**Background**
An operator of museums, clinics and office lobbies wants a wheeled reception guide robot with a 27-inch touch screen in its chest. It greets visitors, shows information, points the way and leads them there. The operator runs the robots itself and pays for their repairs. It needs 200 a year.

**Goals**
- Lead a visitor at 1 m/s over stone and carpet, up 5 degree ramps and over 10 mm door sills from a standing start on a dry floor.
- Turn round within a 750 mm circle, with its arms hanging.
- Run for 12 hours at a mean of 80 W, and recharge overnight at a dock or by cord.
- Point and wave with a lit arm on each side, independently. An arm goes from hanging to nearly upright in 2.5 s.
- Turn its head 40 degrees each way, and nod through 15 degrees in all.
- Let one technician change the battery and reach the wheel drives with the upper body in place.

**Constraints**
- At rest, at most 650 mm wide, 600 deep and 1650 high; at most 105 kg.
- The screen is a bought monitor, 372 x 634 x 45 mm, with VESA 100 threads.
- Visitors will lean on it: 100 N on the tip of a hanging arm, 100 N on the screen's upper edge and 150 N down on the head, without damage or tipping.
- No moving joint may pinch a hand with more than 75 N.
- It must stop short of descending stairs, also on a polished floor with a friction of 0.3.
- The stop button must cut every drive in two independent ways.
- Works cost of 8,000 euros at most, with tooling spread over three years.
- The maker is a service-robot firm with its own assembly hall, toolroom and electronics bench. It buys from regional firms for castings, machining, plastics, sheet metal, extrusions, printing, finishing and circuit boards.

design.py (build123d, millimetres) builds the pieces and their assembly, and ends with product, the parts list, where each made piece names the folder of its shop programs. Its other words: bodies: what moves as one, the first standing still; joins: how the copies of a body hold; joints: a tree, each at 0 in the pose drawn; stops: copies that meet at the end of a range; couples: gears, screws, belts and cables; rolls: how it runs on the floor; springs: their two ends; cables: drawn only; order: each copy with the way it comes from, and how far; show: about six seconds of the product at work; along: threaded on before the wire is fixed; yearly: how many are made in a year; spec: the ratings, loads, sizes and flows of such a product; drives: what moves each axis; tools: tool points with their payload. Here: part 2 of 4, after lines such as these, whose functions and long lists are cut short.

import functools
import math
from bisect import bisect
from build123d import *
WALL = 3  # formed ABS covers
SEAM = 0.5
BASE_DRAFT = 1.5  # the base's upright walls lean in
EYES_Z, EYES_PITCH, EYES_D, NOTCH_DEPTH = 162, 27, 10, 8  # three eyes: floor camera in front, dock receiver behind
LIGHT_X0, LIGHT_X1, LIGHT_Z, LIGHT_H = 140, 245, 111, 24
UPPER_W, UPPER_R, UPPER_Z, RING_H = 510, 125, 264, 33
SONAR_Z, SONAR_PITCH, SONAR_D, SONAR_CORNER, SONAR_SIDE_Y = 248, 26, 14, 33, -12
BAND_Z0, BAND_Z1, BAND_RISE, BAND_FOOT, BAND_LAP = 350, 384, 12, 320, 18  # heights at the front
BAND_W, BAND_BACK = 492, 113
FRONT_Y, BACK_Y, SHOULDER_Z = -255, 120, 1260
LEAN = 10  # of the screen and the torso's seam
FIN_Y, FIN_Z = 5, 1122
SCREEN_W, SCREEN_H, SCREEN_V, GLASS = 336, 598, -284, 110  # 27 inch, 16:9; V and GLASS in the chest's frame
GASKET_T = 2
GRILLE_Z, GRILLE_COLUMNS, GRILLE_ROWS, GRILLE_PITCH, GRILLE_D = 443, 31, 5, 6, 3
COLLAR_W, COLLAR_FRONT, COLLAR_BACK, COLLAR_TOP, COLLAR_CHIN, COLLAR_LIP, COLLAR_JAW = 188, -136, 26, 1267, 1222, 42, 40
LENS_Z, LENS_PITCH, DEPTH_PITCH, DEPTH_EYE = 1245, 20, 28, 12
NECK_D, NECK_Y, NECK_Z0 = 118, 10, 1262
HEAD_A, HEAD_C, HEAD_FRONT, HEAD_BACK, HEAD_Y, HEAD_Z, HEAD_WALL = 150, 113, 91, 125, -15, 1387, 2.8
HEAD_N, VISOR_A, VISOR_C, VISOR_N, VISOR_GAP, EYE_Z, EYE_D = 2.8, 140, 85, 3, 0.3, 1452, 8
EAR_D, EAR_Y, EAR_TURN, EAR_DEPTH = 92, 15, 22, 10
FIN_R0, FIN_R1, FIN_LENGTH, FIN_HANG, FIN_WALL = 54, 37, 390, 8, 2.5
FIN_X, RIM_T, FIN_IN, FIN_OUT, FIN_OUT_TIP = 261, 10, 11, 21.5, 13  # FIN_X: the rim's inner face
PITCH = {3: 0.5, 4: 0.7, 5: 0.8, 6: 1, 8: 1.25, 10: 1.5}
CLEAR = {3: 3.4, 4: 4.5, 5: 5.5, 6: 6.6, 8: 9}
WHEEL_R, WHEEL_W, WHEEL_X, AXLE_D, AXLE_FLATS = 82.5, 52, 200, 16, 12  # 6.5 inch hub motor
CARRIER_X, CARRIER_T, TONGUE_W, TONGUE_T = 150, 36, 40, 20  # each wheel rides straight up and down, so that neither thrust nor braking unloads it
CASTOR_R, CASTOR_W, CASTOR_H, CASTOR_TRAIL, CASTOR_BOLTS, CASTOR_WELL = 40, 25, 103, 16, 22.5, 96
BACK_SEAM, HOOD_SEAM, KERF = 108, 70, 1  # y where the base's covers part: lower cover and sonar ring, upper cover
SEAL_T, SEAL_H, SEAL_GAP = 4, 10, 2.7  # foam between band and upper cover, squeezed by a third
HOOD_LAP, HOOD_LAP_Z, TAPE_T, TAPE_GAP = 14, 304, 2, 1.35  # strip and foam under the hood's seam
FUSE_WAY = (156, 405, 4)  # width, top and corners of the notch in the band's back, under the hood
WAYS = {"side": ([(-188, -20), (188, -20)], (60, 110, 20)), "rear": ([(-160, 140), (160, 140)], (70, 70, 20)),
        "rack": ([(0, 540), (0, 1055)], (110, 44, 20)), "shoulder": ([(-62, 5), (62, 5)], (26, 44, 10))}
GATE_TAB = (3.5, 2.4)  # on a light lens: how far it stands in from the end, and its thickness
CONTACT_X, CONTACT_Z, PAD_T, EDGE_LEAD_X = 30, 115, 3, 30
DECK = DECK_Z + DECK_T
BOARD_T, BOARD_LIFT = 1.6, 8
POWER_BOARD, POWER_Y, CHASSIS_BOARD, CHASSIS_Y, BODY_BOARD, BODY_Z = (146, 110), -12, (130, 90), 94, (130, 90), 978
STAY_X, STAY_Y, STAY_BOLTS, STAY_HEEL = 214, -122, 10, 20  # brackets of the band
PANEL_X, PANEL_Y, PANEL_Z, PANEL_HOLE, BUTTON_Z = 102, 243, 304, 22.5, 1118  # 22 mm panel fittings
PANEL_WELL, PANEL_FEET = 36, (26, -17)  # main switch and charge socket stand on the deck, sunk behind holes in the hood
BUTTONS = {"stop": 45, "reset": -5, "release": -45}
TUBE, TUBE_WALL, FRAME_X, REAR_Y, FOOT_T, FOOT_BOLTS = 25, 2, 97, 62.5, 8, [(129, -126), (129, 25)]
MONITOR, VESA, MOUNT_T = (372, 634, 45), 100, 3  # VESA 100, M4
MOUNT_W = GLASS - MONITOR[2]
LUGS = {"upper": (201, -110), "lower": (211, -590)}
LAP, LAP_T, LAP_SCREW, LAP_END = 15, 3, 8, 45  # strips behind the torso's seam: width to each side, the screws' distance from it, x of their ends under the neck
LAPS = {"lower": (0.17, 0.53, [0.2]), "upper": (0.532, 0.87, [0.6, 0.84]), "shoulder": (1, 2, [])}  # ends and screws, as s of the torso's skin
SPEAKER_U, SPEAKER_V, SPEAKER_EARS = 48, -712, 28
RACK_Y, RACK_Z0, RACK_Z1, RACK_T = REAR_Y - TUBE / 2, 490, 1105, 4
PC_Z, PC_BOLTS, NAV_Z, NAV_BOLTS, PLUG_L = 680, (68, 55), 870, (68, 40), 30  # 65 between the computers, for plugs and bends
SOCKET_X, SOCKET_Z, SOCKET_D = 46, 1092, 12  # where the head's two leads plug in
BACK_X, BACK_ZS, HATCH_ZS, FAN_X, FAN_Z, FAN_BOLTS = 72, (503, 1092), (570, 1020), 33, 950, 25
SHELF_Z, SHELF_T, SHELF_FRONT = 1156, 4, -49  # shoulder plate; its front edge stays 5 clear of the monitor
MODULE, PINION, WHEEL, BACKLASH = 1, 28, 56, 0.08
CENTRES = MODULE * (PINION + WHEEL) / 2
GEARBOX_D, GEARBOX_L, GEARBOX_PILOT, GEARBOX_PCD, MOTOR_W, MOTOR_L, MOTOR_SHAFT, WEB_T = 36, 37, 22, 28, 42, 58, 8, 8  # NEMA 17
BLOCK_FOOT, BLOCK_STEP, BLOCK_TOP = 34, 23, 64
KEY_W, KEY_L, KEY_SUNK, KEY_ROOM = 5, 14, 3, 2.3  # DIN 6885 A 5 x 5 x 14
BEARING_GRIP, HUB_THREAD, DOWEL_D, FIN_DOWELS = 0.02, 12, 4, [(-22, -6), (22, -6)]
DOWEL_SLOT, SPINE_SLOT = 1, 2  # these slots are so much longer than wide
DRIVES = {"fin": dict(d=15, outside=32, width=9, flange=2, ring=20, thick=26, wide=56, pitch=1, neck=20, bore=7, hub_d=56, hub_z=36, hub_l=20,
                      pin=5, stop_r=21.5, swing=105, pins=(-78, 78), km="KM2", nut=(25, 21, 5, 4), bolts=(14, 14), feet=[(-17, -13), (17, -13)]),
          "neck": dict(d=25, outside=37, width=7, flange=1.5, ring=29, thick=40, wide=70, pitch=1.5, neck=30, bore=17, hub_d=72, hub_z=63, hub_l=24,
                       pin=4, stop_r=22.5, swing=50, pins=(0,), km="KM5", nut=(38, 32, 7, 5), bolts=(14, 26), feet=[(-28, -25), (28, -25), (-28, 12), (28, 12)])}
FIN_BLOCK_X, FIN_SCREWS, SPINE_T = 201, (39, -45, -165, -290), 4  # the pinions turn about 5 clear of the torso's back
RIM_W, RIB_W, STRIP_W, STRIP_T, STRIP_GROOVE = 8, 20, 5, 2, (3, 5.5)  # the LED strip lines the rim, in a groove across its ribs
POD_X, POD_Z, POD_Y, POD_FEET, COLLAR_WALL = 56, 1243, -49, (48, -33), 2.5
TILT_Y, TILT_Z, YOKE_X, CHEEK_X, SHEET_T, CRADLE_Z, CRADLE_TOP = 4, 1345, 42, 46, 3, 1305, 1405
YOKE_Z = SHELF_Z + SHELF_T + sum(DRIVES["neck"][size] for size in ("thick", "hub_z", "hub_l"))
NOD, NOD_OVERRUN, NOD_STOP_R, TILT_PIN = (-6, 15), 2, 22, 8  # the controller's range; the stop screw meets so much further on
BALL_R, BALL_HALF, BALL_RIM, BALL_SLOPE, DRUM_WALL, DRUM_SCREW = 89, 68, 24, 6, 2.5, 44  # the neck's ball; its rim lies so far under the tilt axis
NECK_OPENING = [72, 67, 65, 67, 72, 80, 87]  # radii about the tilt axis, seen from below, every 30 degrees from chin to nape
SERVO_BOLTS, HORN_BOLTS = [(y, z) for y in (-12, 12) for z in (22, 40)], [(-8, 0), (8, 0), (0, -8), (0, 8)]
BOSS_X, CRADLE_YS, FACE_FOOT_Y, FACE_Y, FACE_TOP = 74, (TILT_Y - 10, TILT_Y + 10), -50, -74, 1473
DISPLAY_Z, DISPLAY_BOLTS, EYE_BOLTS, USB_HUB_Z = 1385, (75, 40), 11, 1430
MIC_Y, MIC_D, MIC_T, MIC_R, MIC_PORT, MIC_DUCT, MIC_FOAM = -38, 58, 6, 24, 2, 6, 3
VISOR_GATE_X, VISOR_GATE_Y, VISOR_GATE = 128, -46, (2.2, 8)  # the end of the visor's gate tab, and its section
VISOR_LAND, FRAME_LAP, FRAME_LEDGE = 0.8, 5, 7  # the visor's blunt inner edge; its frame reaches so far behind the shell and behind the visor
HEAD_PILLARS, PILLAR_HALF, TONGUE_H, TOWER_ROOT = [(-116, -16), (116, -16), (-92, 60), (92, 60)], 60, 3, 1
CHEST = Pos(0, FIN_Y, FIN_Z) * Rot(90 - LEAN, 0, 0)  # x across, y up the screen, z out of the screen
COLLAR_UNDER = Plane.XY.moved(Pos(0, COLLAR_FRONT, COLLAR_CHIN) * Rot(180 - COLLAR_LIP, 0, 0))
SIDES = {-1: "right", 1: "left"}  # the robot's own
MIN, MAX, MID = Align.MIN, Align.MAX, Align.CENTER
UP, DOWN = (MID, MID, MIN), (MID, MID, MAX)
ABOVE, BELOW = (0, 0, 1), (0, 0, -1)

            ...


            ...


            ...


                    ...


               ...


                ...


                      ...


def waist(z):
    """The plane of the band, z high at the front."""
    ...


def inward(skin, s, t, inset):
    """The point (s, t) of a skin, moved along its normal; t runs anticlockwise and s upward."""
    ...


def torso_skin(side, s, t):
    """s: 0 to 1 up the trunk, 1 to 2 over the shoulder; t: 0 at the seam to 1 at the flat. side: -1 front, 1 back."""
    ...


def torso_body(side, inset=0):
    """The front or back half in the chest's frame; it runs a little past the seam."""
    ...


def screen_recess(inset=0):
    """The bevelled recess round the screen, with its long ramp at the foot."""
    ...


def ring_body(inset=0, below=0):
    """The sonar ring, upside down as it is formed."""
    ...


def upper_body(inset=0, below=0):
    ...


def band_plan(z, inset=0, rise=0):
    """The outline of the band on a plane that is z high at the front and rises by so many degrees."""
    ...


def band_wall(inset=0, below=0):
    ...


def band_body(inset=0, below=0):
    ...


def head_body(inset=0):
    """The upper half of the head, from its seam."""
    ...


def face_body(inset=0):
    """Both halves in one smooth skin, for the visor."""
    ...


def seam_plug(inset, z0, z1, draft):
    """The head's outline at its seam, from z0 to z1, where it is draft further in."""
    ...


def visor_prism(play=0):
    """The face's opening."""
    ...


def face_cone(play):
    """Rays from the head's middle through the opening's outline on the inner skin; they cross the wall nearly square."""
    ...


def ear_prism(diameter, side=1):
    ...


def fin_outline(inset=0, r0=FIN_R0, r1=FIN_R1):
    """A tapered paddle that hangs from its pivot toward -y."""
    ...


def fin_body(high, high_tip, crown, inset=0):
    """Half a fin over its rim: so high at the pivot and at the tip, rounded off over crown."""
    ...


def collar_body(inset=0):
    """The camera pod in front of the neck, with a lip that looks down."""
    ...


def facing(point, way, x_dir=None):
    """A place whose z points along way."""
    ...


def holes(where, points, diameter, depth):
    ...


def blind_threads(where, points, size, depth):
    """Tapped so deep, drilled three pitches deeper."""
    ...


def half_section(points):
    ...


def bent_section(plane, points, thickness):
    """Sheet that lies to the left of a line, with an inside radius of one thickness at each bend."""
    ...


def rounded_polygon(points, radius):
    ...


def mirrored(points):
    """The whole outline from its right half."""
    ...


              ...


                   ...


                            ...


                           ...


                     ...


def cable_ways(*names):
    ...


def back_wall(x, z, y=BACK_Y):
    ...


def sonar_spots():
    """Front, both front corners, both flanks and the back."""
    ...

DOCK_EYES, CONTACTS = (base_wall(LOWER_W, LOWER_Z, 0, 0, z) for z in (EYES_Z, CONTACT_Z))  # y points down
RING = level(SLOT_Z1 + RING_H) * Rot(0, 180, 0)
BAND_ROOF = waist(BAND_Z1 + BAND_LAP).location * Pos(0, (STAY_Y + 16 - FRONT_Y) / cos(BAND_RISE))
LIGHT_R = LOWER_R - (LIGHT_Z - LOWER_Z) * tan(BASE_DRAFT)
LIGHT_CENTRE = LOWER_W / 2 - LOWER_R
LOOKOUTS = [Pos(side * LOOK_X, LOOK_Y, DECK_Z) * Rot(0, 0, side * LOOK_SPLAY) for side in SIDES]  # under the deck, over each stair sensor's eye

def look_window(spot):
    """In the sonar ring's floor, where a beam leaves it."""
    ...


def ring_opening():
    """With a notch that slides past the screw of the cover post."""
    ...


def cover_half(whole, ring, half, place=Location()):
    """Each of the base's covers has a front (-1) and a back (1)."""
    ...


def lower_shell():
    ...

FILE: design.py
def make_battery_cover():
    with BuildPart() as cover:
        add(cover_half(lower_shell(), "lower", 1))
        holes(CONTACTS * level(1), both(CONTACT_X, 0), CLEAR[6], 6)
        holes(DOCK_EYES * level(1), three_eyes(), EYES_D + 0.2, 6)
    return cover.part


def lens_face(inset=0):
    """The corner of the cover at the light, with draft both ways from the middle."""
    with BuildPart(mode=Mode.PRIVATE) as body:
        with BuildSketch():
            RectangleRounded(2 * (LIGHT_CENTRE + LIGHT_R - inset), 2 * (LIGHT_CENTRE + LIGHT_R - inset), LIGHT_R - inset)
        extrude(amount=30, both=True, taper=-1 if inset else 1)
    return body.part


def make_light_lens():
    with BuildPart() as lens:
        with BuildSketch(Plane.XZ.offset(160)):
            with Locations(((LIGHT_X0 + LIGHT_X1) / 2, 0)):
                SlotOverall(LIGHT_X1 - LIGHT_X0 - 0.3, LIGHT_H - 0.2)
        extrude(amount=100)
        add(lens_face(), mode=Mode.INTERSECT)
        add(lens_face(WALL), mode=Mode.SUBTRACT)
        tip = lens.part.bounding_box().max
        with Locations((tip.X - GATE_TAB[0], tip.Y + 0.2)):
            Box(GATE_TAB[0] - 0.2, 12, GATE_TAB[1], align=(MIN, MAX, MID))  # a tab on the back takes the gate, whose stub stands free in the seat's window
        add(lens_face(), mode=Mode.INTERSECT)
    return lens.part


def make_light_seat():
    """Bonded behind a window: the lens is bonded on its two ledges. Origin on the axis of the cover's corner, x through its middle."""
    wall = lambda z: (LIGHT_R - WALL - 0.15 - z * tan(BASE_DRAFT), z)
    high, back, ledge = LIGHT_H / 2 + 7, LIGHT_R - 2 * WALL - 1, LIGHT_R - WALL + 0.05
    with BuildPart() as seat:
        for section, half, mode in (([(back, -high), wall(-high), wall(high), (back, high)], 40, Mode.ADD),
                                    ([(back, -11), (ledge, -11), (ledge, 11), (back, 11)], 21, Mode.ADD),
                                    ([(back - 1, -6.5), (LIGHT_R, -6.5), (LIGHT_R, 6.5), (back - 1, 6.5)], 36, Mode.SUBTRACT)):
            revolve(Rot(0, 0, -half) * half_section(section), Axis.Z, 2 * half, mode=mode)
    return seat.part


def ring_sonars(half): return [spot for spot in sonar_spots() if (spot.position.Y - BACK_SEAM) * half > 0]


def ring_half(half):
    with BuildPart(mode=Mode.PRIVATE) as ring:
        add(ring_body())
        add(ring_body(WALL, 2), mode=Mode.SUBTRACT)
        extrude(level(RING_H - 10) * ring_opening(), 20, dir=(0, 0, 1), mode=Mode.SUBTRACT)
        for spot in LOOKOUTS:
            extrude(look_window(spot), WALL, both=True, mode=Mode.SUBTRACT)
        for spot in ring_sonars(half):
            holes(RING.inverse() * spot * level(1), both(SONAR_PITCH / 2, 0), SONAR_D + 0.5, 8)
    return cover_half(ring.part, "ring", half, RING)


def make_sonar_ring(): return ring_half(-1)
def make_ring_back(): return ring_half(1)
def band_way(): return band_plan(BAND_Z0, -SEAL_GAP, BAND_RISE)
def panel_wells(): return [back_wall(side * PANEL_X, PANEL_Z, UPPER_W / 2) for side in SIDES]


@functools.cache
def upper_shell():
    with BuildPart(mode=Mode.PRIVATE) as shell:
        add(upper_body())
        add(upper_body(WALL, 2), mode=Mode.SUBTRACT)
        extrude(level(BAND_Z0 - 15) * band_way(), 150, dir=(0, 0, 1), mode=Mode.SUBTRACT)
    return shell.part


def make_upper_cover(): return cover_half(upper_shell(), "upper", -1)


def make_service_hood():
    """The dome behind the torso; it slides off backward and bares converter, chassis board and the way to the fuses."""
    with BuildPart() as hood:
        add(cover_half(upper_shell(), "upper", 1))
        for well in panel_wells():
            holes(well, [(0, 0)], PANEL_WELL, 8)
    return hood.part


def under_hood(side, outside, inside, y0, y1):
    """The layer between two depths under the upper cover's skin, from y0 to y1 about the hood's seam, from the bracket up to the band's seal."""
    with BuildPart(mode=Mode.PRIVATE) as layer:
        with Locations((side * UPPER_W / 2, HOOD_SEAM + y0, HOOD_LAP_Z)):
            Box(UPPER_W / 2, y1 - y0, 150, align=(MID, MIN, MIN))
        add(upper_body(outside), mode=Mode.INTERSECT)
        add(upper_body(inside), mode=Mode.SUBTRACT)
        add(band_wall(-SEAL_GAP - 0.3), mode=Mode.SUBTRACT)
    return layer.part


def hood_lap(side):
    """Bonded under the upper cover's edge; the foam tape in its rebate seals the seam."""
    floor = WALL + TAPE_GAP
    with BuildPart() as strip:
        add(under_hood(side, WALL + 0.15, floor + 2, -HOOD_LAP, HOOD_LAP))
        add(Solid.make_box(UPPER_W, HOOD_LAP + 1, 200, Plane((-UPPER_W / 2, HOOD_SEAM, HOOD_LAP_Z - 1))) - upper_body(floor), mode=Mode.SUBTRACT)
    return strip.part


def make_hood_lap_left(): return hood_lap(1)
def make_hood_lap_right(): return hood_lap(-1)
def hood_tape(side): return under_hood(side, WALL + TAPE_GAP - TAPE_T, WALL + TAPE_GAP, 0, HOOD_LAP - 2)


def fuse_way():
    """Its top is parallel to the band's roof."""
    return back_wall(0, FUSE_WAY[1], BAND_BACK) * Rot(-BAND_RISE, 0, 0) * rounded_polygon(mirrored([(FUSE_WAY[0] / 2, -100), (FUSE_WAY[0] / 2, 0)]), FUSE_WAY[2])


def band_opening():
    return rounded_polygon(mirrored([(155, -230), (200, -185), (194, -140), (194, -40), (160, 55), (105, 92)]), 12)


def make_band():
    with BuildPart() as band:
        add(band_body())
        add(band_body(WALL, 2), mode=Mode.SUBTRACT)
        extrude(level(BAND_Z1) * band_opening(), 150, dir=(0, 0, 1), mode=Mode.SUBTRACT)
        extrude(fuse_way(), 30, both=True, mode=Mode.SUBTRACT)
        holes(BAND_ROOF * level(1), [p for c in both(STAY_X, 0) for p in around(c, both(STAY_BOLTS, 0))], CLEAR[4], 5)
    return band.part


# ---------------------------------------------------------------- welded frame
FRAME_Z = DECK + FOOT_T
UPRIGHT_Y = seam_y(FRAME_Z) - (MOUNT_W - MOUNT_T - TUBE / 2) / cos(LEAN)
UPRIGHT_L = (SHELF_Z - FRAME_Z) / cos(LEAN)


def make_frame_foot():
    with BuildPart() as foot:
        extrude(rounded_polygon([(FRAME_X - 20, -216), (FRAME_X + 22, -216), (143, -160), (143, 42), (FRAME_X + 19, 82), (FRAME_X - 20, 82)], 5), FOOT_T, dir=(0, 0, 1))
        holes(level(FOOT_T), FOOT_BOLTS, CLEAR[8], FOOT_T)
        holes(level(FOOT_T), [(FRAME_X, UPRIGHT_Y), (FRAME_X, REAR_Y)], 8, FOOT_T)  # vents of the tubes
    return foot.part


def upright(length, mitre):
    with BuildPart() as tube:
        with BuildSketch(Plane.XY.offset(-10)):
            RectangleRounded(TUBE, TUBE, 3)
            RectangleRounded(TUBE - 2 * TUBE_WALL, TUBE - 2 * TUBE_WALL, 3 - TUBE_WALL, mode=Mode.SUBTRACT)
        extrude(amount=length + 20)
        for z, keep in ((0, Keep.TOP), (length, Keep.BOTTOM)):
            split(bisect_by=Plane((0, 0, z), z_dir=(0, -sin(mitre), cos(mitre))), keep=keep)
    return tube.part


def make_front_upright(): return upright(UPRIGHT_L, LEAN)
def make_rear_upright(): return upright(SHELF_Z - FRAME_Z, 0)


def make_screen_plate():
    (u0, v0), (u1, v1), half = LUGS["lower"], LUGS["upper"], FRAME_X + 20
    with BuildPart() as plate:
        with BuildSketch():
            add(rounded_polygon(mirrored([(half, SPEAKER_V - 38), (half, v0 - 30), (u0 + 9, v0 - 18), (u0 + 9, v0 + 18), (half, v0 + 30),
                                          (half, v1 - 30), (u1 + 9, v1 - 18), (u1 + 9, v1 + 18), (half, v1 + 30)]), 6))
            for v, long in ((-160, 90), (-450, 170), (-610, 90)):
                with Locations((0, v)):
                    RectangleRounded(130, long, 20, mode=Mode.SUBTRACT)
        extrude(amount=-MOUNT_T, dir=(0, 0, 1))
        holes(level(0), four(VESA / 2, VESA / 2, SCREEN_V), CLEAR[4], MOUNT_T)
        holes(level(0), both(u0, v0) + both(u1, v1), 6, MOUNT_T)  # wide, to set the torso's front to its back
        holes(level(0), four(SPEAKER_U, SPEAKER_EARS, SPEAKER_V), 3, MOUNT_T)
    return plate.part


def make_rack_plate():
    """Carries the computers, the body board and the posts of the back; y is the height above the floor."""
    screws = [CHEST * Pos(u, v, MOUNT_W) for u, v in four(VESA / 2, VESA / 2, SCREEN_V)]
    with BuildPart() as plate:
        with BuildSketch():
            with Locations((0, RACK_Z0)):
                RectangleRounded(2 * FRAME_X + TUBE + 14, RACK_Z1 - RACK_Z0, 6, align=(MID, MIN))
            cable_ways("rack")
            with Locations((0, PC_Z)):
                RectangleRounded(100, 120, 15, mode=Mode.SUBTRACT)
            with Locations((0, RACK_Z1)):
                RectangleRounded(MOTOR_W + 10, 26, 4, mode=Mode.SUBTRACT)  # for the neck's motor
            with Locations(*[(s.position.X, s.position.Z - (RACK_Y - s.position.Y) * tan(LEAN)) for s in screws]):
                Circle(9, mode=Mode.SUBTRACT)  # for the driver at the screen's screws
        extrude(amount=-RACK_T)
        holes(level(0), [p for z in BACK_ZS + HATCH_ZS for p in both(BACK_X, z)], CLEAR[4], RACK_T)
        holes(level(0), four(*PC_BOLTS, PC_Z) + four(*NAV_BOLTS, NAV_Z), 4, RACK_T)
        holes(level(0), around((0, BODY_Z), corners(BODY_BOARD)), 3, RACK_T)
        holes(level(0), both(SOCKET_X, SOCKET_Z), SOCKET_D + 0.4, RACK_T)
    return plate.part


FRONT_DOWELS, REAR_DOWELS = (both(FIN_BLOCK_X + z, FIN_Y + y) for y, z in FIN_DOWELS)
DOWEL_SEAT = DOWEL_D + 0.02


def dowel_slots():
    """A fin block's front dowel places it; the rear one stands in a slot, and only keeps it from turning."""
    with BuildSketch(mode=Mode.PRIVATE) as slots:
        with Locations(*REAR_DOWELS):
            SlotCenterToCenter(DOWEL_SLOT, DOWEL_SEAT, rotation=90)
    return slots.sketch


def make_shoulder_plate():
    fin, neck = DRIVES["fin"], DRIVES["neck"]
    with BuildPart() as plate:
        with BuildSketch():
            add(rounded_polygon(mirrored([(125, SHELF_FRONT), (FIN_BLOCK_X, -26), (FIN_BLOCK_X, 36), (120, 84)]), 8))
            with Locations((0, NECK_Y + CENTRES)):
                RectangleRounded(MOTOR_W + 4, MOTOR_W + 4, 4, mode=Mode.SUBTRACT)
            with Locations((0, NECK_Y)):
                Circle(22, mode=Mode.SUBTRACT)
            cable_ways("shoulder")
        extrude(amount=SHELF_T, dir=(0, 0, 1))
        holes(level(SHELF_T), around((0, NECK_Y), neck["feet"]) + [p for y, z in fin["feet"] for p in both(FIN_BLOCK_X + z, FIN_Y + y)], CLEAR[5], SHELF_T)
        holes(level(SHELF_T), FRONT_DOWELS, DOWEL_SEAT, SHELF_T)
        extrude(dowel_slots(), SHELF_T, dir=ABOVE, mode=Mode.SUBTRACT)
        holes(level(SHELF_T), both(*POD_FEET), 4, SHELF_T)
    return plate.part


# ---------------------------------------------------------------- torso
SHAFT_WAY, SHAFT_WAYS = 25, [facing((side * 236, 0, 0), (side, 0, 0)) for side in SIDES]  # the fins' shafts pass the seam


@functools.cache
def torso_form(side, inset=0):
    """The front has the screen's recess, with a rounded rim."""
    if side > 0:
        return torso_body(side, inset)
    recess = screen_recess(inset)
    with BuildPart(mode=Mode.PRIVATE) as body:
        add(torso_body(side, inset))
        add(recess, mode=Mode.SUBTRACT)
        on_rim = lambda p: p.Z > GLASS + GASKET_T + WALL + 2 and recess.shell().distance_to(p) < 0.01
        fillet(body.edges().filter_by(lambda e: all(on_rim(e @ t) for t in (0, 0.5, 1))), 9 - inset)
    return body.part


def torso_half(side):
    with BuildPart(mode=Mode.PRIVATE) as shell:
        add(torso_form(side))
        add(torso_form(side, WALL), mode=Mode.SUBTRACT)
        split(bisect_by=Plane.XY.offset(-side * SEAM / 2), keep=Keep.BOTTOM if side > 0 else Keep.TOP)
        split(bisect_by=Plane(CHEST.inverse() * waist(BAND_Z1).location))
        for place in SHAFT_WAYS:
            holes(place, [(0, 0)], SHAFT_WAY, 12)
    return shell.part


def neck_notch():
    """Lets the front slide on past the neck's shaft."""
    neck = chest(0, NECK_Y, SHOULDER_Z)
    return Pos(0, neck.Y - 4) * Box(38, 40, 2 * (neck.Z + 20), mode=Mode.PRIVATE)


def grille():
    """A field of holes with round ends."""
    reach = GRILLE_COLUMNS // 2
    return [(i * GRILLE_PITCH, chest(0, FRONT_Y, GRILLE_Z).Y + j * GRILLE_PITCH) for j in range(-(GRILLE_ROWS // 2), GRILLE_ROWS // 2 + 1)
            for i in range(-reach, reach + 1) if abs(i) <= reach - abs(j) // 2]


def front_windows():
    with BuildSketch(mode=Mode.PRIVATE) as windows:
        with Locations((0, SCREEN_V)):
            RectangleRounded(SCREEN_W, SCREEN_H, 10)
        with Locations((0, 89)):
            RectangleRounded(2 * POD_X + 18, 48, 6)  # behind the collar
    return windows.sketch


def make_torso_front():
    with BuildPart() as front:
        add(torso_half(-1))
        extrude(level(50) * front_windows(), 110, dir=(0, 0, 1), mode=Mode.SUBTRACT)
        holes(level(150), grille(), GRILLE_D, 30)
        add(neck_notch(), mode=Mode.SUBTRACT)
    return front.part


def hatch_opening():
    low, high = (chest(0, BACK_Y, z).Y for z in (HATCH_ZS[0] + 14, HATCH_ZS[1] - 14))
    return rounded_polygon(mirrored([(70, low), (70, high)]), 10)


def back_holes():
    return [(x, z, CLEAR[4]) for z in BACK_ZS + HATCH_ZS for x in (-BACK_X, BACK_X)] + [(x, BUTTON_Z, PANEL_HOLE) for x in BUTTONS.values()]


def by_seam(half, s, distance, inset, side=1):
    """The point of the front (-1) or back (1) that lies so far from the seam and so far under the skin."""
    skin = functools.partial(torso_skin, half)
    p = inward(skin, s, 0.05 * distance / (skin(s, 0.05) - skin(s, 0)).length, inset * half)
    return Vector(side * p.X, p.Y, p.Z)


def lap_screw(s, side):
    """On the outside of the torso's back, z pointing out."""
    return facing(by_seam(1, s, LAP_SCREW, 0, side), by_seam(1, s, LAP_SCREW, 0, side) - by_seam(1, s, LAP_SCREW, 1, side))


def lap_screws(): return [lap_screw(s, side) for side in SIDES for _, _, spots in LAPS.values() for s in spots]


def make_torso_back():
    with BuildPart() as back:
        add(torso_half(1))
        extrude(level(-60) * hatch_opening(), 220, dir=(0, 0, -1), mode=Mode.SUBTRACT)
        for x, z, diameter in back_holes():
            holes(CHEST.inverse() * back_wall(x, z, BACK_Y + 1), [(0, 0)], diameter, 6)
        for place in lap_screws():
            holes(place * level(1), [(0, 0)], CLEAR[5], 6)
    return back.part


def make_hatch():
    with BuildPart() as hatch:
        with BuildSketch():
            with Locations((0, sum(HATCH_ZS) / 2)):
                RectangleRounded(2 * BACK_X + 22, HATCH_ZS[1] - HATCH_ZS[0] + 26, 11)
            with Locations((0, 630)):
                with GridLocations(2 * FAN_X, 8, 2, 7):
                    SlotOverall(52, 4, mode=Mode.SUBTRACT)  # air inlet
            with Locations(*both(FAN_X, FAN_Z)):
                with GridLocations(0, 8, 1, 5):
                    SlotOverall(52, 4, mode=Mode.SUBTRACT)
        extrude(amount=WALL)
        holes(level(WALL), [p for z in HATCH_ZS for p in both(BACK_X, z)], CLEAR[4], WALL)
        holes(level(WALL), [p for c in both(FAN_X, FAN_Z) for p in around(c, four(FAN_BOLTS, FAN_BOLTS))], CLEAR[4], WALL)
    return hatch.part


def make_screen_gasket():
    with BuildPart() as gasket:
        with BuildSketch():
            RectangleRounded(SCREEN_W + 16, SCREEN_H + 16, 18)
            RectangleRounded(SCREEN_W + 1, SCREEN_H + 1, 10.5, mode=Mode.SUBTRACT)
        extrude(amount=GASKET_T + 1)  # squeezed by a third
    return gasket.part


def lug(which, side):
    """Bonded inside the torso's flank while a jig holds it by its insert, which takes the screw from the screen plate."""
    u, v = LUGS[which]
    with BuildPart() as block:
        with Locations((side * (u + 21), v, MOUNT_W)):
            Box(60, 36, 18, align=UP)
        add(torso_body(-1, WALL + 0.15), mode=Mode.INTERSECT)
        holes(facing((side * u, v, MOUNT_W), (0, 0, -1)), [(0, 0)], 5, 11)
    return block.part


def make_upper_lug_left(): return lug("upper", 1)
def make_upper_lug_right(): return lug("upper", -1)
def make_lower_lug_left(): return lug("lower", 1)
def make_lower_lug_right(): return lug("lower", -1)


def lap(which, side):
    """A strip that is bonded inside the front's edge; the back's edge lies on it, and is screwed to its inserts."""
    start, end, screwed = LAPS[which]
    under = WALL + 0.2

    def section(s):
        run = lambda inset: [by_seam(half, s, distance, inset, side) for half, distance in ((-1, LAP), (-1, 2), (1, 2), (1, LAP))]
        points = run(under) + run(under + LAP_T)[::-1]
        plane = Plane(points[1], z_dir=(points[3] - points[0]).cross(points[6] - points[1]))
        return Wire.make_polygon([p.project_to_plane(plane) for p in points])
    with BuildPart() as strip:
        sections = [section(start + (end - start) * k / 12) for k in range(13)]
        add(Solid.make_loft(sections))
        if which == "shoulder":
            extrude(Face(sections[-1]), abs(sections[-1].center().X) - LAP_END, dir=(-side, 0, 0))
        for s in screwed:
            with Locations(lap_screw(s, side) * level(-WALL)):
                Cylinder(5, 10, align=DOWN)
                Cylinder(2.5, 10, align=DOWN, mode=Mode.SUBTRACT)
    return strip.part


def make_lower_lap_left(): return lap("lower", 1)
def make_lower_lap_right(): return lap("lower", -1)
def make_upper_lap_left(): return lap("upper", 1)
def make_upper_lap_right(): return lap("upper", -1)
def make_shoulder_lap_left(): return lap("shoulder", 1)
def make_shoulder_lap_right(): return lap("shoulder", -1)


LENS_WALL = facing((0, COLLAR_FRONT, LENS_Z), (0, -1, 0), (1, 0, 0))
LENSES = [(-LENS_PITCH / 2, 12), (LENS_PITCH / 2, 7)]
DEPTH_WINDOW = COLLAR_UNDER.location * Pos(0, -15)


def make_collar():
    with BuildPart() as collar:
        add(collar_body())
        add(collar_body(COLLAR_WALL), mode=Mode.SUBTRACT)
        add(CHEST * torso_body(-1, -0.4), mode=Mode.SUBTRACT)
        holes(Pos(0, NECK_Y, COLLAR_TOP), [(0, 0)], NECK_D + 4, 30)
        with Locations(*[facing((x, POD_Y, POD_Z), (0, -1, 0)) for x in (-POD_X, POD_X)]):
            Cylinder(5, 70, align=UP)
            Cylinder(2.5, 11, align=UP, mode=Mode.SUBTRACT)
        for x in (-POD_X, POD_X):
            add(Solid.make_cylinder(5, 30, Plane((x, POD_Y - 65, POD_Z), z_dir=(0, -1, 0))) & collar_body(1))
        for x, diameter in LENSES:
            holes(LENS_WALL, [(x, 0)], diameter + 0.4, 4)
        holes(DEPTH_WINDOW, [(k * DEPTH_PITCH, 0) for k in (-1, 0, 1)], DEPTH_EYE + 0.4, 4)
    return collar.part


def make_collar_bracket():
    high = POD_Z - SHELF_Z - SHELF_T
    with BuildPart() as bracket:
        extrude(bent_section(Plane.YZ, [(0, high + 7), (0, 0), (POD_FEET[1] - POD_Y + 7, 0)], 3), POD_X + 8, both=True)
        with BuildSketch(Plane.XZ):
            with Locations((0, high - 22)):
                RectangleRounded(84, 44, 8)
        extrude(amount=4, both=True, mode=Mode.SUBTRACT)
        holes(level(3), both(POD_FEET[0], POD_FEET[1] - POD_Y), CLEAR[4], 3)
        holes(facing((0, 0, high), (0, -1, 0), (1, 0, 0)), both(POD_X, 0), CLEAR[4], 3)
    return bracket.part


# ---------------------------------------------------------------- drives of fins and neck: z along the shaft from the block's gear face
GEARBOX_BOLTS = four(GEARBOX_PCD / 2 * cos(45), GEARBOX_PCD / 2 * cos(45))
FIN_FOOT, DOWEL_HOLE = facing((0, -BLOCK_FOOT, 0), (0, -1, 0), (1, 0, 0)), 10


def drive_block(kind):
    s = DRIVES[kind]
    with BuildPart() as block:
        with BuildSketch() as outline:
            with Locations((0, -BLOCK_FOOT)):
                Rectangle(s["wide"], BLOCK_FOOT + BLOCK_TOP, align=(MID, MIN))
            fillet(outline.vertices().group_by(Axis.Y)[-1], 14)
        extrude(amount=-s["thick"])
        with Locations((0, BLOCK_STEP, -WEB_T)):
            Box(s["wide"], BLOCK_TOP, s["thick"], align=(MID, MIN, MAX), mode=Mode.SUBTRACT)
        holes(level(0), [(0, 0)], s["outside"] - BEARING_GRIP, s["thick"])  # N7, for both bearings
        holes(level(0), [(0, CENTRES)], GEARBOX_PILOT + 0.05, WEB_T)
        chamfer(block.edges().filter_by(GeomType.CIRCLE).filter_by(lambda e: e.radius == (s["outside"] - BEARING_GRIP) / 2), 0.4)
        holes(level(0), around((0, CENTRES), GEARBOX_BOLTS), CLEAR[3], WEB_T)
        with BuildSketch():
            SlotArc(Edge.make_circle(s["stop_r"], start_angle=90 - s["swing"], end_angle=90 + s["swing"]), s["pin"] + 0.6)  # way of the stop pin
        extrude(amount=-4, mode=Mode.SUBTRACT)
        if kind == "fin":
            blind_threads(FIN_FOOT, s["feet"], 5, 10)
            holes(FIN_FOOT, FIN_DOWELS, DOWEL_D - 0.02, DOWEL_HOLE)
        else:
            blind_threads(facing((0, 0, -s["thick"]), (0, 0, -1), (1, 0, 0)), [(x, -y) for x, y in s["feet"]], 5, 10)
    return block.part


def shaft_profile(kind):
    s = DRIVES[kind]
    r, neck, start, shoulder, end = s["d"] / 2, s["neck"] / 2 - 0.01, -s["thick"] - s["flange"] - 11, s["flange"] + 18, s["hub_z"] + s["hub_l"]
    return [(r - 1, start), (r, start + 1), (r, shoulder), (neck, shoulder), (neck, end - 0.8), (neck - 0.8, end)]


def shaft_flat(kind):
    """For the set screw that keeps the hub on: z of the middle, distance from the axis."""
    return DRIVES[kind]["hub_z"] + 6, DRIVES[kind]["neck"] / 2 - 1


def key_seats(kind):
    """The floors of the keyways for wheel and hub; x runs along the shaft."""
    s = DRIVES[kind]
    return [facing((d / 2 - KEY_SUNK, 0, z), (1, 0, 0), (0, 0, 1)) for d, z in ((s["d"], s["flange"] + 9), (s["neck"], s["hub_z"] + 10))]


def keyway(bore, length):
    Box(bore / 2 + KEY_ROOM, KEY_W + 0.02, length, align=(MIN, MID, MIN), mode=Mode.SUBTRACT)


def drive_shaft(kind):
    outside, bore = shaft_profile(kind), DRIVES[kind]["bore"] / 2
    with BuildPart() as shaft:
        revolve(half_section([(bore, outside[0][1]), *outside, (bore, outside[-1][1])]), Axis.Z)
        z, r = shaft_flat(kind)
        with Locations((0, -r, z)):
            Box(30, 5, 8, align=(MID, MAX, MID), mode=Mode.SUBTRACT)
        with BuildSketch(*key_seats(kind)):
            SlotOverall(KEY_L, KEY_W)
        extrude(amount=KEY_W, mode=Mode.SUBTRACT)
    return shaft.part


def spacer_sizes(kind):
    s = DRIVES[kind]
    return s["ring"], s["d"] + 0.2, s["thick"] + 2 * (s["flange"] - s["width"])


def drive_spacer(kind):
    """Its length and the block's thickness are held to 0.02, which the bearings' end play takes up: the nut clamps the inner rings without loading the balls."""
    outside, bore, length = spacer_sizes(kind)
    with BuildPart() as spacer:
        Cylinder(outside / 2, length, align=UP)
        holes(level(length), [(0, 0)], bore, length)
    return spacer.part


def gear_outline(teeth):
    """Involute teeth of 20 degrees; one tooth points along +x."""
    pitch = MODULE * teeth / 2
    base, root, tip = pitch * cos(20), pitch - 1.25 * MODULE, pitch + MODULE
    involute = lambda r: math.degrees(math.tan(a := math.acos(min(base / r, 1))) - a)
    half = lambda r: 90 / teeth - math.degrees(BACKLASH / 2 / pitch) + involute(pitch) - involute(r)
    at = lambda r, a: (r * cos(a), r * sin(a))
    radii, edges = [root + (tip - root) * k / 4 for k in range(5)], []
    for a in (360 * k / teeth for k in range(teeth)):
        edges += [Edge.make_spline([Vector(at(r, a - half(r))) for r in radii]), Edge.make_line(at(tip, a - half(tip)), at(tip, a + half(tip))),
                  Edge.make_spline([Vector(at(r, a + half(r))) for r in radii[::-1]]), Edge.make_line(at(root, a + half(root)), at(root, a + 360 / teeth - half(root)))]
    return Face(Wire(edges))


def wheel_profile(kind):
    s = DRIVES[kind]
    tip, hub = MODULE * (WHEEL / 2 + 1), s["d"] / 2 + 7
    return [(s["ring"] / 2, 0), (s["ring"] / 2, 1), (tip, 1), (tip, 9), (hub, 9), (hub, 17.5), (hub - 0.5, 18)]


PINION_PROFILE = [(MODULE * (PINION / 2 + 1), 0), (MODULE * (PINION / 2 + 1), 10), (11.6, 10), (11, 10.6), (11, 18.5), (10.5, 19)]
PINION_SCREW_Z, LEAD_IN = 14.5, 0.4

def gear(profile, teeth, bore, z0, z1):
    with BuildPart(mode=Mode.PRIVATE) as wheel:
        root = MODULE * (teeth / 2 - 2)
        revolve(half_section([(0, 0), *[(root if r > root else r, z) for r, z in profile], (0, profile[-1][1])]), Axis.Z)
        extrude(level(z0) * gear_outline(teeth), z1 - z0, dir=(0, 0, 1))
        holes(level(profile[-1][1]), [(0, 0)], bore, profile[-1][1])
        chamfer(wheel.edges().filter_by(GeomType.CIRCLE).filter_by(lambda e: abs(e.radius - bore / 2) < 1e-6), LEAD_IN)
    return wheel.part


def drive_wheel(kind):
    s = DRIVES[kind]
    with BuildPart() as wheel:
        add(gear(wheel_profile(kind), WHEEL, s["d"] + 0.02, 1, 9))
        keyway(s["d"], 18)
        holes(level(9), [pin_spot(kind, a) for a in s["pins"]], s["pin"] - 0.02, 8)  # for the stop pin
    return wheel.part


def make_pinion():
    with BuildPart() as pinion:
        add(gear(PINION_PROFILE, PINION, MOTOR_SHAFT + 0.02, 0, 10))
        holes(facing((0, -11, PINION_SCREW_Z), (0, -1, 0)), [(0, 0)], 5, 11)
    return pinion.part


def drive_hub(kind):
    s = DRIVES[kind]
    with BuildPart() as hub:
        Cylinder(s["hub_d"] / 2, s["hub_l"], align=UP)
        holes(Rot(180, 0, 0), [(0, 0)], s["neck"] + 0.02, s["hub_l"])
        chamfer(hub.edges().filter_by(GeomType.CIRCLE).filter_by(lambda e: not 1 < e.center().Z < s["hub_l"] - 1), 0.5)
        keyway(s["neck"], s["hub_l"])
        holes(facing((0, -s["hub_d"] / 2, 6), (0, -1, 0)), [(0, 0)], 5, s["hub_d"] / 2)
        blind_threads(level(s["hub_l"]), four(*s["bolts"]), 4, HUB_THREAD)
    return hub.part


def make_fin_block(): return drive_block("fin")
def make_fin_shaft(): return drive_shaft("fin")
def make_fin_spacer(): return drive_spacer("fin")
def make_fin_wheel(): return drive_wheel("fin")
def make_fin_hub(): return drive_hub("fin")
def make_neck_block(): return drive_block("neck")
def make_neck_shaft(): return drive_shaft("neck")
def make_neck_spacer(): return drive_spacer("neck")
def make_neck_wheel(): return drive_wheel("neck")
def make_neck_hub(): return drive_hub("neck")


# ---------------------------------------------------------------- moulded shells: the skin, its room, what stands in the room, what is taken from outside
def cone(x, y, z0, z1, diameter, draft):
    """Diameter at z0, growing toward z1."""
    return Solid.make_cone(diameter / 2, diameter / 2 + (z1 - z0) * tan(draft), z1 - z0, Plane((x, y, z0)))


def insert_boss(x, y, z, size, skin):
    """A boss from z up to the skin, and its hole for an insert, cored to the wall."""
    top = min(max(p.Z for p, _ in skin.find_intersection_points(Axis((*spot, 0), (0, 0, 1)))) for spot in around((x, y), four(2, 2)))
    return cone(x, y, z, top + 14, 2 * size + 2, 0.6) & skin, [Solid.make_cylinder((size + 1) / 2, 9, Plane((x, y, z))), cone(x, y, z + 9, max(top - 1, z + 10), size + 1, -0.6)]


def screw_tower(x, y, z, size, skin):
    """A tower from z up to the skin, and the well in it for a screw from outside."""
    return cone(x, y, z, z + 45, 2 * size + 5, 0.6) & skin, [cone(x, y, z - 0.01, z + 2.5, CLEAR[size], 0.6), cone(x, y, z + 2.5, z + 60, 2 * size + 0.6, 0.6)]


def with_roots(room, towers, radius):
    """The room less the towers, which meet the wall in a round."""
    with BuildPart(mode=Mode.PRIVATE) as rest:
        add(room)
        add(towers, mode=Mode.SUBTRACT)
        fillet(rest.edges().filter_by(lambda e: all(room.shell().distance_to(p) < 0.01 and min(t.distance_to(p) for t in towers) < 0.01 for p in (e @ 0.2, e @ 0.8))), radius)
    return rest.part.solid()


def moulded(skin, room, bosses, cored, outside, notches=()):
    with BuildPart(mode=Mode.PRIVATE) as shell:
        add(skin)
        for cut in (room, *notches):
            add(cut, mode=Mode.SUBTRACT)
        add(bosses)
        for cut in (*cored, *outside):
            add(cut, mode=Mode.SUBTRACT)
    return shell.part


def fin_outer_features():
    body = functools.partial(fin_body, FIN_OUT, FIN_OUT_TIP, 33)
    made = [insert_boss(0, y, -RIM_T, 3, body(1)) for y in FIN_SCREWS]
    return body(), body(FIN_WALL), [cone(0, y, -RIM_T, 1, 8, 0.6).fuse(b) for y, (b, _) in zip(FIN_SCREWS, made)], [h for _, cored in made for h in cored], []


def fin_inner_features():
    body = functools.partial(fin_body, FIN_IN, FIN_IN - 2, 11)
    made = [screw_tower(0, y, SPINE_T, 3, body(1)) for y in FIN_SCREWS]
    return body(), body(FIN_WALL), [b for b, _ in made], [], [h for _, wells in made for h in wells] + [cone(0, 0, 6, 20, DRIVES["fin"]["hub_d"] + 1, 1)]


def make_fin_outer(): return moulded(*fin_outer_features())
def make_fin_inner(): return moulded(*fin_inner_features())


def make_fin_rim():
    """The lit edge; its three ribs sit on the outer shell's bosses."""
    with BuildPart() as rim:
        with BuildSketch():
            add(fin_outline())
            add(fin_outline(RIM_W), mode=Mode.SUBTRACT)
            with Locations(*[(0, y) for y in FIN_SCREWS[1:]]):
                Rectangle(2 * FIN_R0, RIB_W)
            add(fin_outline(), mode=Mode.INTERSECT)
        extrude(amount=RIM_T, dir=(0, 0, 1))
        holes(level(RIM_T), [(0, y) for y in FIN_SCREWS[1:]], 8.6, RIM_T)
        extrude(level(RIM_T) * rim_lining(STRIP_GROOVE[0]), STRIP_GROOVE[1], dir=BELOW, mode=Mode.SUBTRACT)
    return rim.part


def rim_lining(width):
    with BuildSketch(mode=Mode.PRIVATE) as lining:
        add(fin_outline(RIM_W))
        add(fin_outline(RIM_W + width), mode=Mode.SUBTRACT)
    return lining.sketch


def make_fin_spine():
    with BuildPart() as spine:
        extrude(fin_outline(0, 46, 23), SPINE_T, dir=(0, 0, -1))
        holes(level(0), [(0, FIN_SCREWS[0])], CLEAR[3], SPINE_T)
        with BuildSketch():
            with Locations(*[(0, y) for y in FIN_SCREWS[1:]]):
                SlotCenterToCenter(SPINE_SLOT, CLEAR[3], rotation=90)  # the shells' shrinkage varies along the fin
        extrude(amount=-SPINE_T, mode=Mode.SUBTRACT)
        holes(level(0), four(*DRIVES["fin"]["bolts"]), CLEAR[4], SPINE_T)
        holes(level(0), [(0, 0)], 8.1, SPINE_T)  # for the light's socket
    return spine.part


def head_notches():
    return [visor_prism(), ear_prism(EAR_D, -1), ear_prism(EAR_D, 1)]


def microphones(): return [(MIC_R * cos(a), MIC_R * sin(a)) for a in range(0, 360, 60)]


def head_upper_features():
    """Its rim has a rebate; a duct leads from each sound hole down to the gasket on its microphone."""
    made = [insert_boss(x, y, PILLAR_HALF, 4, head_body(1.2)) for x, y in HEAD_PILLARS]
    spots, mouth = around((0, MIC_Y - HEAD_Y), microphones()), FACE_TOP + MIC_T + 2 * MIC_FOAM - 1 - HEAD_Z
    ducts, ports = [cone(x, y, mouth, HEAD_C, MIC_DUCT, 0.6) & head_body(1.2) for x, y in spots], [cone(x, y, mouth, 120, MIC_PORT, 0.6) for x, y in spots]
    room = head_body(HEAD_WALL).fuse(seam_plug(1.3, 0, TONGUE_H + 0.3, 0.15))
    return head_body(), room, [b for b, _ in made] + ducts, [h for _, cored in made for h in cored], ports, head_notches()


def neck_opening(more=0):
    """Follows the neck's ball at about 2, however the head nods."""
    radii = [r + more for r in NECK_OPENING + NECK_OPENING[-2:0:-1]]
    rim = lambda z, grow: Wire([Edge.make_spline([((r + grow) * sin(30 * k), TILT_Y - HEAD_Y - (r + grow) * cos(30 * k), z) for k, r in enumerate(radii)], periodic=True)])
    return Solid.make_loft([rim(60, -0.5), rim(120, 0.3)], ruled=True)


def head_lower_features():
    """Upside down, as it is moulded; the tongue on its rim enters the upper shell's rebate."""
    made = [insert_boss(x, y - HEAD_Y, HEAD_Z - CRADLE_Z, 4, head_body(1.2)) for y in (*CRADLE_YS, FACE_FOOT_Y) for x in (-BOSS_X, BOSS_X)]
    towers = [screw_tower(x, y, PILLAR_HALF, 4, head_body(1.2)) for x, y in HEAD_PILLARS]
    tongue = seam_plug(1.55, 0, -TONGUE_H, 0.1).cut(seam_plug(2.75, 0, -TONGUE_H, -0.1), visor_prism(-2), ear_prism(EAR_D + 4, -1), ear_prism(EAR_D + 4, 1))
    room = with_roots(head_body(HEAD_WALL), [b for b, _ in towers], TOWER_ROOT)
    return (head_body(), room, [b for b, _ in made] + list(tongue.solids()), [h for _, cored in made for h in cored],
            [h for _, wells in towers for h in wells] + [neck_opening()], head_notches())


def make_head_upper(): return moulded(*head_upper_features())
def make_head_lower(): return moulded(*head_lower_features())


@functools.cache
def whole_head(inset=0):
    return head_body(inset).fuse(head_body(inset).mirror(Plane.XY))


def eye_way(): return Solid.make_cylinder(EYE_D / 2 + 0.4, 60, Plane((0, -50, EYE_Z - HEAD_Z), z_dir=(0, -1, 0)))


def visor_tab():
    """Takes the gate, behind the visor and clear of its frame."""
    with BuildPart() as tab:
        with BuildSketch(Plane.XZ.offset(-VISOR_GATE_Y)), Locations((VISOR_GATE_X, 0)):
            RectangleRounded(*VISOR_GATE, 0.5)
        extrude(amount=20, taper=-0.6)
        add(face_body(HEAD_WALL / 2), mode=Mode.INTERSECT)
    return tab.part


def make_visor():
    with BuildPart() as visor:
        add(face_body() & visor_prism(VISOR_GAP))
        add(face_body(HEAD_WALL), mode=Mode.SUBTRACT)
        add(face_cone(VISOR_GAP + VISOR_LAND), mode=Mode.INTERSECT)
        add(eye_way(), mode=Mode.SUBTRACT)
        add(visor_tab())
    return visor.part


def make_visor_frame():
    """Bonded behind the lower shell's opening. The visor is bonded on its ledge all round, and two pads back its top on the face bracket."""
    skin = face_body(HEAD_WALL + 0.15)
    with BuildPart() as frame:
        add(skin & face_cone(-FRAME_LAP))
        add(face_body(HEAD_WALL + 2.2), mode=Mode.SUBTRACT)
        add(face_cone(FRAME_LEDGE), mode=Mode.SUBTRACT)
        for x in (-23, 23):
            add((Pos(x, FACE_Y - HEAD_Y - 0.1, VISOR_C - 7) * Box(10, 30, 8, align=(MID, MAX, MID), mode=Mode.PRIVATE)) & face_body(HEAD_WALL + 1))
    return frame.part


def make_ear():
    """A shallow cup, bonded by its rim behind the round opening."""
    with BuildPart() as ear:
        add(whole_head(HEAD_WALL + 0.15) & ear_prism(EAR_D + 10))
        add(ear_prism(EAR_D) - whole_head(EAR_DEPTH), mode=Mode.SUBTRACT)
        add(whole_head(EAR_DEPTH + 2), mode=Mode.SUBTRACT)
    return ear.part


# ---------------------------------------------------------------- neck and what the head hides
DRUM_SCREWS = [(0, NECK_Y - DRUM_SCREW), (0, NECK_Y + DRUM_SCREW)]


def make_neck_drum():
    """A cover that hangs under the yoke. Inside the head it swells into a ball about the tilt axis, which keeps the gap shut to a finger."""
    hub = DRIVES["neck"]
    rim = lambda drop: Pos(0, TILT_Y, TILT_Z - drop) * Rot(BALL_SLOPE, 0, 0)
    with BuildPart() as drum:
        for inset, below, mode in ((0, 0, Mode.ADD), (DRUM_WALL, 10, Mode.SUBTRACT)):
            with Locations((0, NECK_Y, NECK_Z0 - below)):
                Cylinder(NECK_D / 2 - inset, 36 + below, align=UP, mode=mode)
            with Locations((0, TILT_Y, TILT_Z)):
                Sphere(BALL_R - inset, mode=mode)
        split(bisect_by=Plane(rim(BALL_RIM)), keep=Keep.BOTTOM)
        with Locations(*[Pos(side * (BALL_HALF + 13), 0) * rim(BALL_RIM + 22) for side in SIDES]):
            Box(40, 200, 40, align=UP, mode=Mode.SUBTRACT)  # for the feet of the face bracket
        with Locations(*[(side * (BALL_HALF + 20), TILT_Y, TILT_Z) for side in SIDES]):
            Box(40, 200, 200, mode=Mode.SUBTRACT)
        add((Pos(0, NECK_Y, YOKE_Z) * Cylinder(BALL_R, 3, align=DOWN, mode=Mode.PRIVATE)) & (Pos(0, TILT_Y, TILT_Z) * Sphere(BALL_R - 1, mode=Mode.PRIVATE)))
        with Locations(*[(*p, YOKE_Z) for p in DRUM_SCREWS]):
            Cylinder(4.5, 8, align=DOWN)
        holes(level(YOKE_Z), DRUM_SCREWS, 4, 8)
        holes(level(YOKE_Z), [(0, NECK_Y)], hub["hub_d"] + 0.6, 3)
        holes(back_wall(0, YOKE_Z - hub["hub_l"] + 6, NECK_Y + NECK_D / 2), [(0, 0)], 8, 6)  # for the key at the hub's set screw
    return drum.part


def make_yoke():
    """Origin on the tilt axis; it stands on the neck's hub."""
    floor, neck = YOKE_Z - TILT_Z, (0, NECK_Y - TILT_Y)
    with BuildPart() as yoke:
        extrude(Pos(neck) * bent_section(Plane.XZ, [(-YOKE_X, 13), (-YOKE_X, floor), (YOKE_X, floor), (YOKE_X, 47)], SHEET_T), DRUM_SCREW + 6, both=True)
        with BuildSketch(Plane.XY.offset(floor)):
            with Locations(*four(44, 44)):
                RectangleRounded(40, 50, 4)  # leaves a tongue for the screws of hub and drum
        extrude(amount=110, mode=Mode.SUBTRACT)
        holes(level(floor + SHEET_T), around(neck, four(*DRIVES["neck"]["bolts"])), CLEAR[4], SHEET_T)
        holes(level(floor + SHEET_T), around((0, -TILT_Y), DRUM_SCREWS), CLEAR[3], SHEET_T)
        holes(level(floor + SHEET_T), [neck], 22, SHEET_T)
        holes(Plane.YZ.offset(YOKE_X), [(0, 0)], 24, SHEET_T)
        holes(Plane.YZ.offset(YOKE_X), SERVO_BOLTS, CLEAR[3], SHEET_T)
        holes(Plane.YZ.offset(SHEET_T - YOKE_X), [(0, 0), (0, -NOD_STOP_R)], 6.1, SHEET_T)  # pivot and stop screw
    return yoke.part


def make_cradle():
    foot, top, toe = CRADLE_Z - TILT_Z, CRADLE_TOP - TILT_Z, BOSS_X + 8
    ends = [angle + way * (NOD_OVERRUN - math.degrees(0.3 / NOD_STOP_R)) - 90 for angle, way in zip(NOD, (-1, 1))]
    with BuildPart() as cradle:
        extrude(bent_section(Plane.XZ, [(-toe, foot), (-CHEEK_X, foot), (-CHEEK_X, top), (CHEEK_X, top), (CHEEK_X, foot), (toe, foot)], SHEET_T), 18, both=True)
        holes(level(foot + SHEET_T), [p for y in CRADLE_YS for p in both(BOSS_X, y - TILT_Y)], CLEAR[4], SHEET_T)
        holes(Plane.YZ.offset(CHEEK_X + SHEET_T), HORN_BOLTS, CLEAR[3], SHEET_T)
        holes(Plane.YZ.offset(-CHEEK_X), [(0, 0)], TILT_PIN + 2, SHEET_T)  # H7, for the bush
        with BuildSketch(Plane.YZ.offset(-CHEEK_X)):
            SlotArc(Edge.make_circle(NOD_STOP_R, start_angle=ends[0], end_angle=ends[1]), TILT_PIN + 0.6)  # way of the stop screw
        extrude(amount=-SHEET_T, mode=Mode.SUBTRACT)
    return cradle.part


def make_face_bracket():
    """Origin behind the face display, level with the feet."""
    top, toe, half = FACE_TOP - CRADLE_Z, FACE_FOOT_Y - FACE_Y + 8, BOSS_X + 7
    with BuildPart() as bracket:
        extrude(bent_section(Plane.YZ, [(MIC_Y - FACE_Y + MIC_D / 2, top), (0, top), (0, 0), (toe, 0)], 2), half, both=True)
        with BuildSketch(Plane.XZ.offset(5)):
            RectangleRounded(2 * half - 36, 56, 8)  # clears the neck
            with Locations((0, DISPLAY_Z - CRADLE_Z)):
                RectangleRounded(110, 60, 10)
            with Locations(*both(half, top)):
                RectangleRounded(2 * half - 60, 74, 8)
        extrude(amount=-80, mode=Mode.SUBTRACT)
        holes(Plane.XZ, four(*DISPLAY_BOLTS, DISPLAY_Z - CRADLE_Z) + both(EYE_BOLTS, EYE_Z - CRADLE_Z), CLEAR[3], 2)
        holes(Plane.XZ, [(0, EYE_Z - CRADLE_Z)], 12, 2)  # this one and the last pass the plugs
        holes(level(2), both(BOSS_X, FACE_FOOT_Y - FACE_Y), CLEAR[4], 2)
        holes(level(top), [(0, MIC_Y - FACE_Y)], 12, 2)
    return bracket.part


def make_microphone_gasket():
    """Sticky on both sides. One carries the array; the other seals each microphone to its duct, squeezed by a third."""
    with BuildPart() as gasket:
        with BuildSketch():
            Polygon(*microphones(), align=None)
            offset(amount=MIC_DUCT / 2 + 1.5)
        extrude(amount=MIC_FOAM)
        holes(level(MIC_FOAM), microphones(), MIC_PORT + 1, MIC_FOAM)
        holes(level(MIC_FOAM), [(0, 0)], 12, MIC_FOAM)
    return gasket.part


def board(size):
    with BuildPart() as bare:
        with BuildSketch():
            RectangleRounded(*size, 3)
        extrude(amount=BOARD_T)
        holes(level(BOARD_T), corners(size), 3.2, BOARD_T)
    return bare.part


def make_power_board(): return board(POWER_BOARD)
def make_chassis_board(): return board(CHASSIS_BOARD)
def make_body_board(): return board(BODY_BOARD)


# ---------------------------------------------------------------- standard parts
KEY = {3: 2.5, 4: 3, 5: 4, 6: 5, 8: 6}


def screw(size, length, head, key):
    """head: its half section above the bearing face."""
    r, tip = size / 2, 0.6 * PITCH[size]
    with BuildPart() as part:
        revolve(half_section([(0, -length), (r - tip, -length), (r, tip - length), *head, (0, head[-1][1])]), Axis.Z)
        with BuildSketch(Plane.XY.offset(head[-1][1])):
            RegularPolygon(key / 2, 6, major_radius=False)
        extrude(amount=-0.4 * size, mode=Mode.SUBTRACT)
    return part.part


def cap_screw(size, length):
    r = {3: 2.75, 4: 3.5, 5: 4.25, 6: 5, 8: 6.5}[size]
    return screw(size, length, [(size / 2, 0), (r, 0), (r, 0.9 * size), (r - 0.1 * size, size)], KEY[size])


def button_screw(size, length):
    r, h = 0.95 * size, 0.55 * size
    return screw(size, length, [(size / 2, 0), (r, 0), (r, 0.15 * h), (0.85 * r, 0.5 * h), (0.65 * r, 0.82 * h), (0.42 * r, h)], {3: 2, 4: 2.5}[size])


def set_screw(size, length): return screw(size, length, [(size / 2, 0)], size / 2)


def shoulder_screw(diameter, length, size, thread, head_d, head_h):
    return screw(size, length + thread, [(size / 2, -length), (diameter / 2 - 0.02, -length), (diameter / 2 - 0.02, 0), (head_d / 2, 0), (head_d / 2, head_h)], diameter / 2)


def hexagon(flats, high, bore):
    with BuildPart() as part:
        with BuildSketch():
            RegularPolygon(flats / 2, 6, major_radius=False)
            Circle(bore / 2, mode=Mode.SUBTRACT)
        extrude(amount=high)
    return part.part


def lock_nut(size, flats, body, high):
    with BuildPart() as nut:
        add(hexagon(flats, body, size))
        add(sleeve(size, 0.9 * flats, body, high))
    return nut.part


def slotted_nut(s):
    """DIN 981; its face lies on z = 0 and bears on the inner ring only."""
    outside, face, high, slot = s["nut"]
    with BuildPart() as nut:
        add(turned((s["d"] / 2, 0), (face / 2, 0), (outside / 2, (face - outside) / 2 * tan(30)), (outside / 2, -high), (s["d"] / 2, -high)))
        with PolarLocations(outside / 2, 4, 45):
            Box(4, slot, high, align=DOWN, mode=Mode.SUBTRACT)
    return nut.part


def dowel(diameter, length):
    r = diameter / 2
    return turned((0, 0), (r - 0.4, 0), (r, 0.5), (r, length - 0.5), (r - 0.4, length), (0, length))


def parallel_key():  # one size for all six seats; the hollow shafts take no deeper one
    with BuildPart() as key:
        with BuildSketch():
            SlotOverall(KEY_L, KEY_W)
        extrude(amount=KEY_W)
    return key.part


def ring_terminal():
    with BuildPart() as terminal:
        with BuildSketch():
            Circle(6)
            Rectangle(5, 12, align=(MID, MAX))
            Circle(3.2, mode=Mode.SUBTRACT)
        extrude(amount=0.8)
        with Locations(facing((0, -11, 2.5), (0, -1, 0))):
            Cylinder(2.5, 7, align=UP)
    return terminal.part


def edge_trim(name, thickness):
    """Lines a cable way from z = 0 down; the far lip of its U is left off."""
    width, height, radius = WAYS[name][1]
    with BuildPart() as trim:
        for outside, amount in ((4, 1.5), (0, -thickness)):
            with BuildSketch():
                RectangleRounded(width + 2 * outside, height + 2 * outside, radius + outside)
                RectangleRounded(width - 3, height - 3, radius - 1.5, mode=Mode.SUBTRACT)
            extrude(amount=amount)
    return trim.part


def cable_clamp():  # its latch is drawn shut
    with BuildPart() as clamp:
        with BuildSketch(Plane.XZ):
            RectangleRounded(32, 24, 4, align=(MID, MIN))
            with Locations((0, 2)):
                RectangleRounded(28, 20, 2, align=(MID, MIN), mode=Mode.SUBTRACT)
        extrude(amount=7, both=True)
    return clamp.part


def turned(*points):
    with BuildPart() as part:
        revolve(half_section(points), Axis.Z)
    return part.part


def sleeve(bore, outside, z0, z1): return turned((bore / 2, z0), (outside / 2, z0), (outside / 2, z1), (bore / 2, z1))


def flanged(bore, outside, flange_d, flange, length):
    """A bush or an outer ring, with a lead-in; its flange stands on z = 0."""
    return turned((bore / 2, flange - length), (outside / 2 - 0.3, flange - length), (outside / 2, flange - length + 0.5), (outside / 2, 0),
                  (flange_d / 2, 0), (flange_d / 2, flange), (bore / 2, flange))


def outer_ring(s):
    """With balls and seals, which lie below the rings' faces."""
    with BuildPart() as ring:
        add(flanged(s["ring"] + 0.1, s["outside"], s["outside"] + 3, s["flange"], s["width"]))
        holes(level(s["flange"]), [(0, 0)], s["outside"] - 3, 0.5)
    return ring.part


def inner_ring(s): return sleeve(s["d"], s["ring"], s["flange"] - s["width"], s["flange"])


def hex_spacer(size, length, stud, depth):
    with BuildPart() as part:
        with BuildSketch():
            RegularPolygon((1.5 * size + 1) / 2, 6, major_radius=False)
        extrude(amount=length)
        Cylinder(size / 2, stud, align=DOWN)
        holes(level(length), [(0, 0)], size, depth)
    return part.part


# ---------------------------------------------------------------- bought units
AXLE_SHOULDER = CARRIER_X + CARRIER_T / 2 - WHEEL_X
AXLE_END = AXLE_SHOULDER - TONGUE_T - 17


def hub_motor_stator():
    with BuildPart() as stator:
        add(turned((4.5, AXLE_END), (AXLE_D / 2, AXLE_END), (AXLE_D / 2, AXLE_SHOULDER), (12, AXLE_SHOULDER), (12, -14), (54, -14), (54, 14), (12, 14), (12, 22), (0, 22), (0, -20), (4.5, -20)))
        with Locations(*[(x, 0, AXLE_SHOULDER) for x in (-AXLE_FLATS / 2 - 2, AXLE_FLATS / 2 + 2)]):
            Box(4, AXLE_D, TONGUE_T, align=DOWN, mode=Mode.SUBTRACT)
    return stator.part


def hub_motor_wheel():
    half = WHEEL_W / 2
    with BuildPart() as wheel:
        add(turned((12.03, -half + 2), (60, -half + 2), (62, -half), (WHEEL_R, -half), (WHEEL_R, half), (62, half), (60, half - 2), (20, half - 2), (18, half), (0, half),
                   (0, 23), (12.03, 23), (12.03, 15), (55, 15), (55, -15), (12.03, -15)))
        fillet(wheel.edges().filter_by(GeomType.CIRCLE).filter_by(lambda e: e.radius > WHEEL_R - 1), 12)
    return wheel.part


def castor_plate():
    with BuildPart() as plate:
        with BuildSketch():
            RectangleRounded(2 * CASTOR_BOLTS + 14, 2 * CASTOR_BOLTS + 14, 7)
        extrude(amount=-3)
        add(turned((0, -3), (22, -3), (22, -9), (5, -9), (5, -15.1), (8, -15.1), (8, -17), (0, -17)))
        holes(level(0), four(CASTOR_BOLTS, CASTOR_BOLTS), CLEAR[6], 3)
    return plate.part


def castor_fork():
    axle, inside = CASTOR_R - CASTOR_H, CASTOR_W / 2 + 0.2
    with BuildPart() as fork:
        add(sleeve(10.06, 44, -15, -9.05))
        with BuildSketch(Plane.YZ.offset(inside)) as cheek:
            Polygon((-14, -12), (CASTOR_TRAIL - 9, axle - 8), (CASTOR_TRAIL + 9, axle - 8), (CASTOR_TRAIL + 9, axle + 14), (15, -12), align=None)
            fillet(cheek.vertices().group_by(Axis.Y)[0], 6)
        leg = extrude(amount=3)
        mirror(leg, Plane.YZ)
        with Locations(Pos(0, CASTOR_TRAIL, axle) * Rot(0, 90, 0)):
            Cylinder(4, 2 * inside + 6)
    return fork.part


def castor_wheel():
    with BuildPart() as wheel:
        add(sleeve(8.06, 2 * CASTOR_R, -CASTOR_W / 2, CASTOR_W / 2))
        fillet(wheel.edges().filter_by(GeomType.CIRCLE).filter_by(lambda e: e.radius > 10), 6)
    return wheel.part
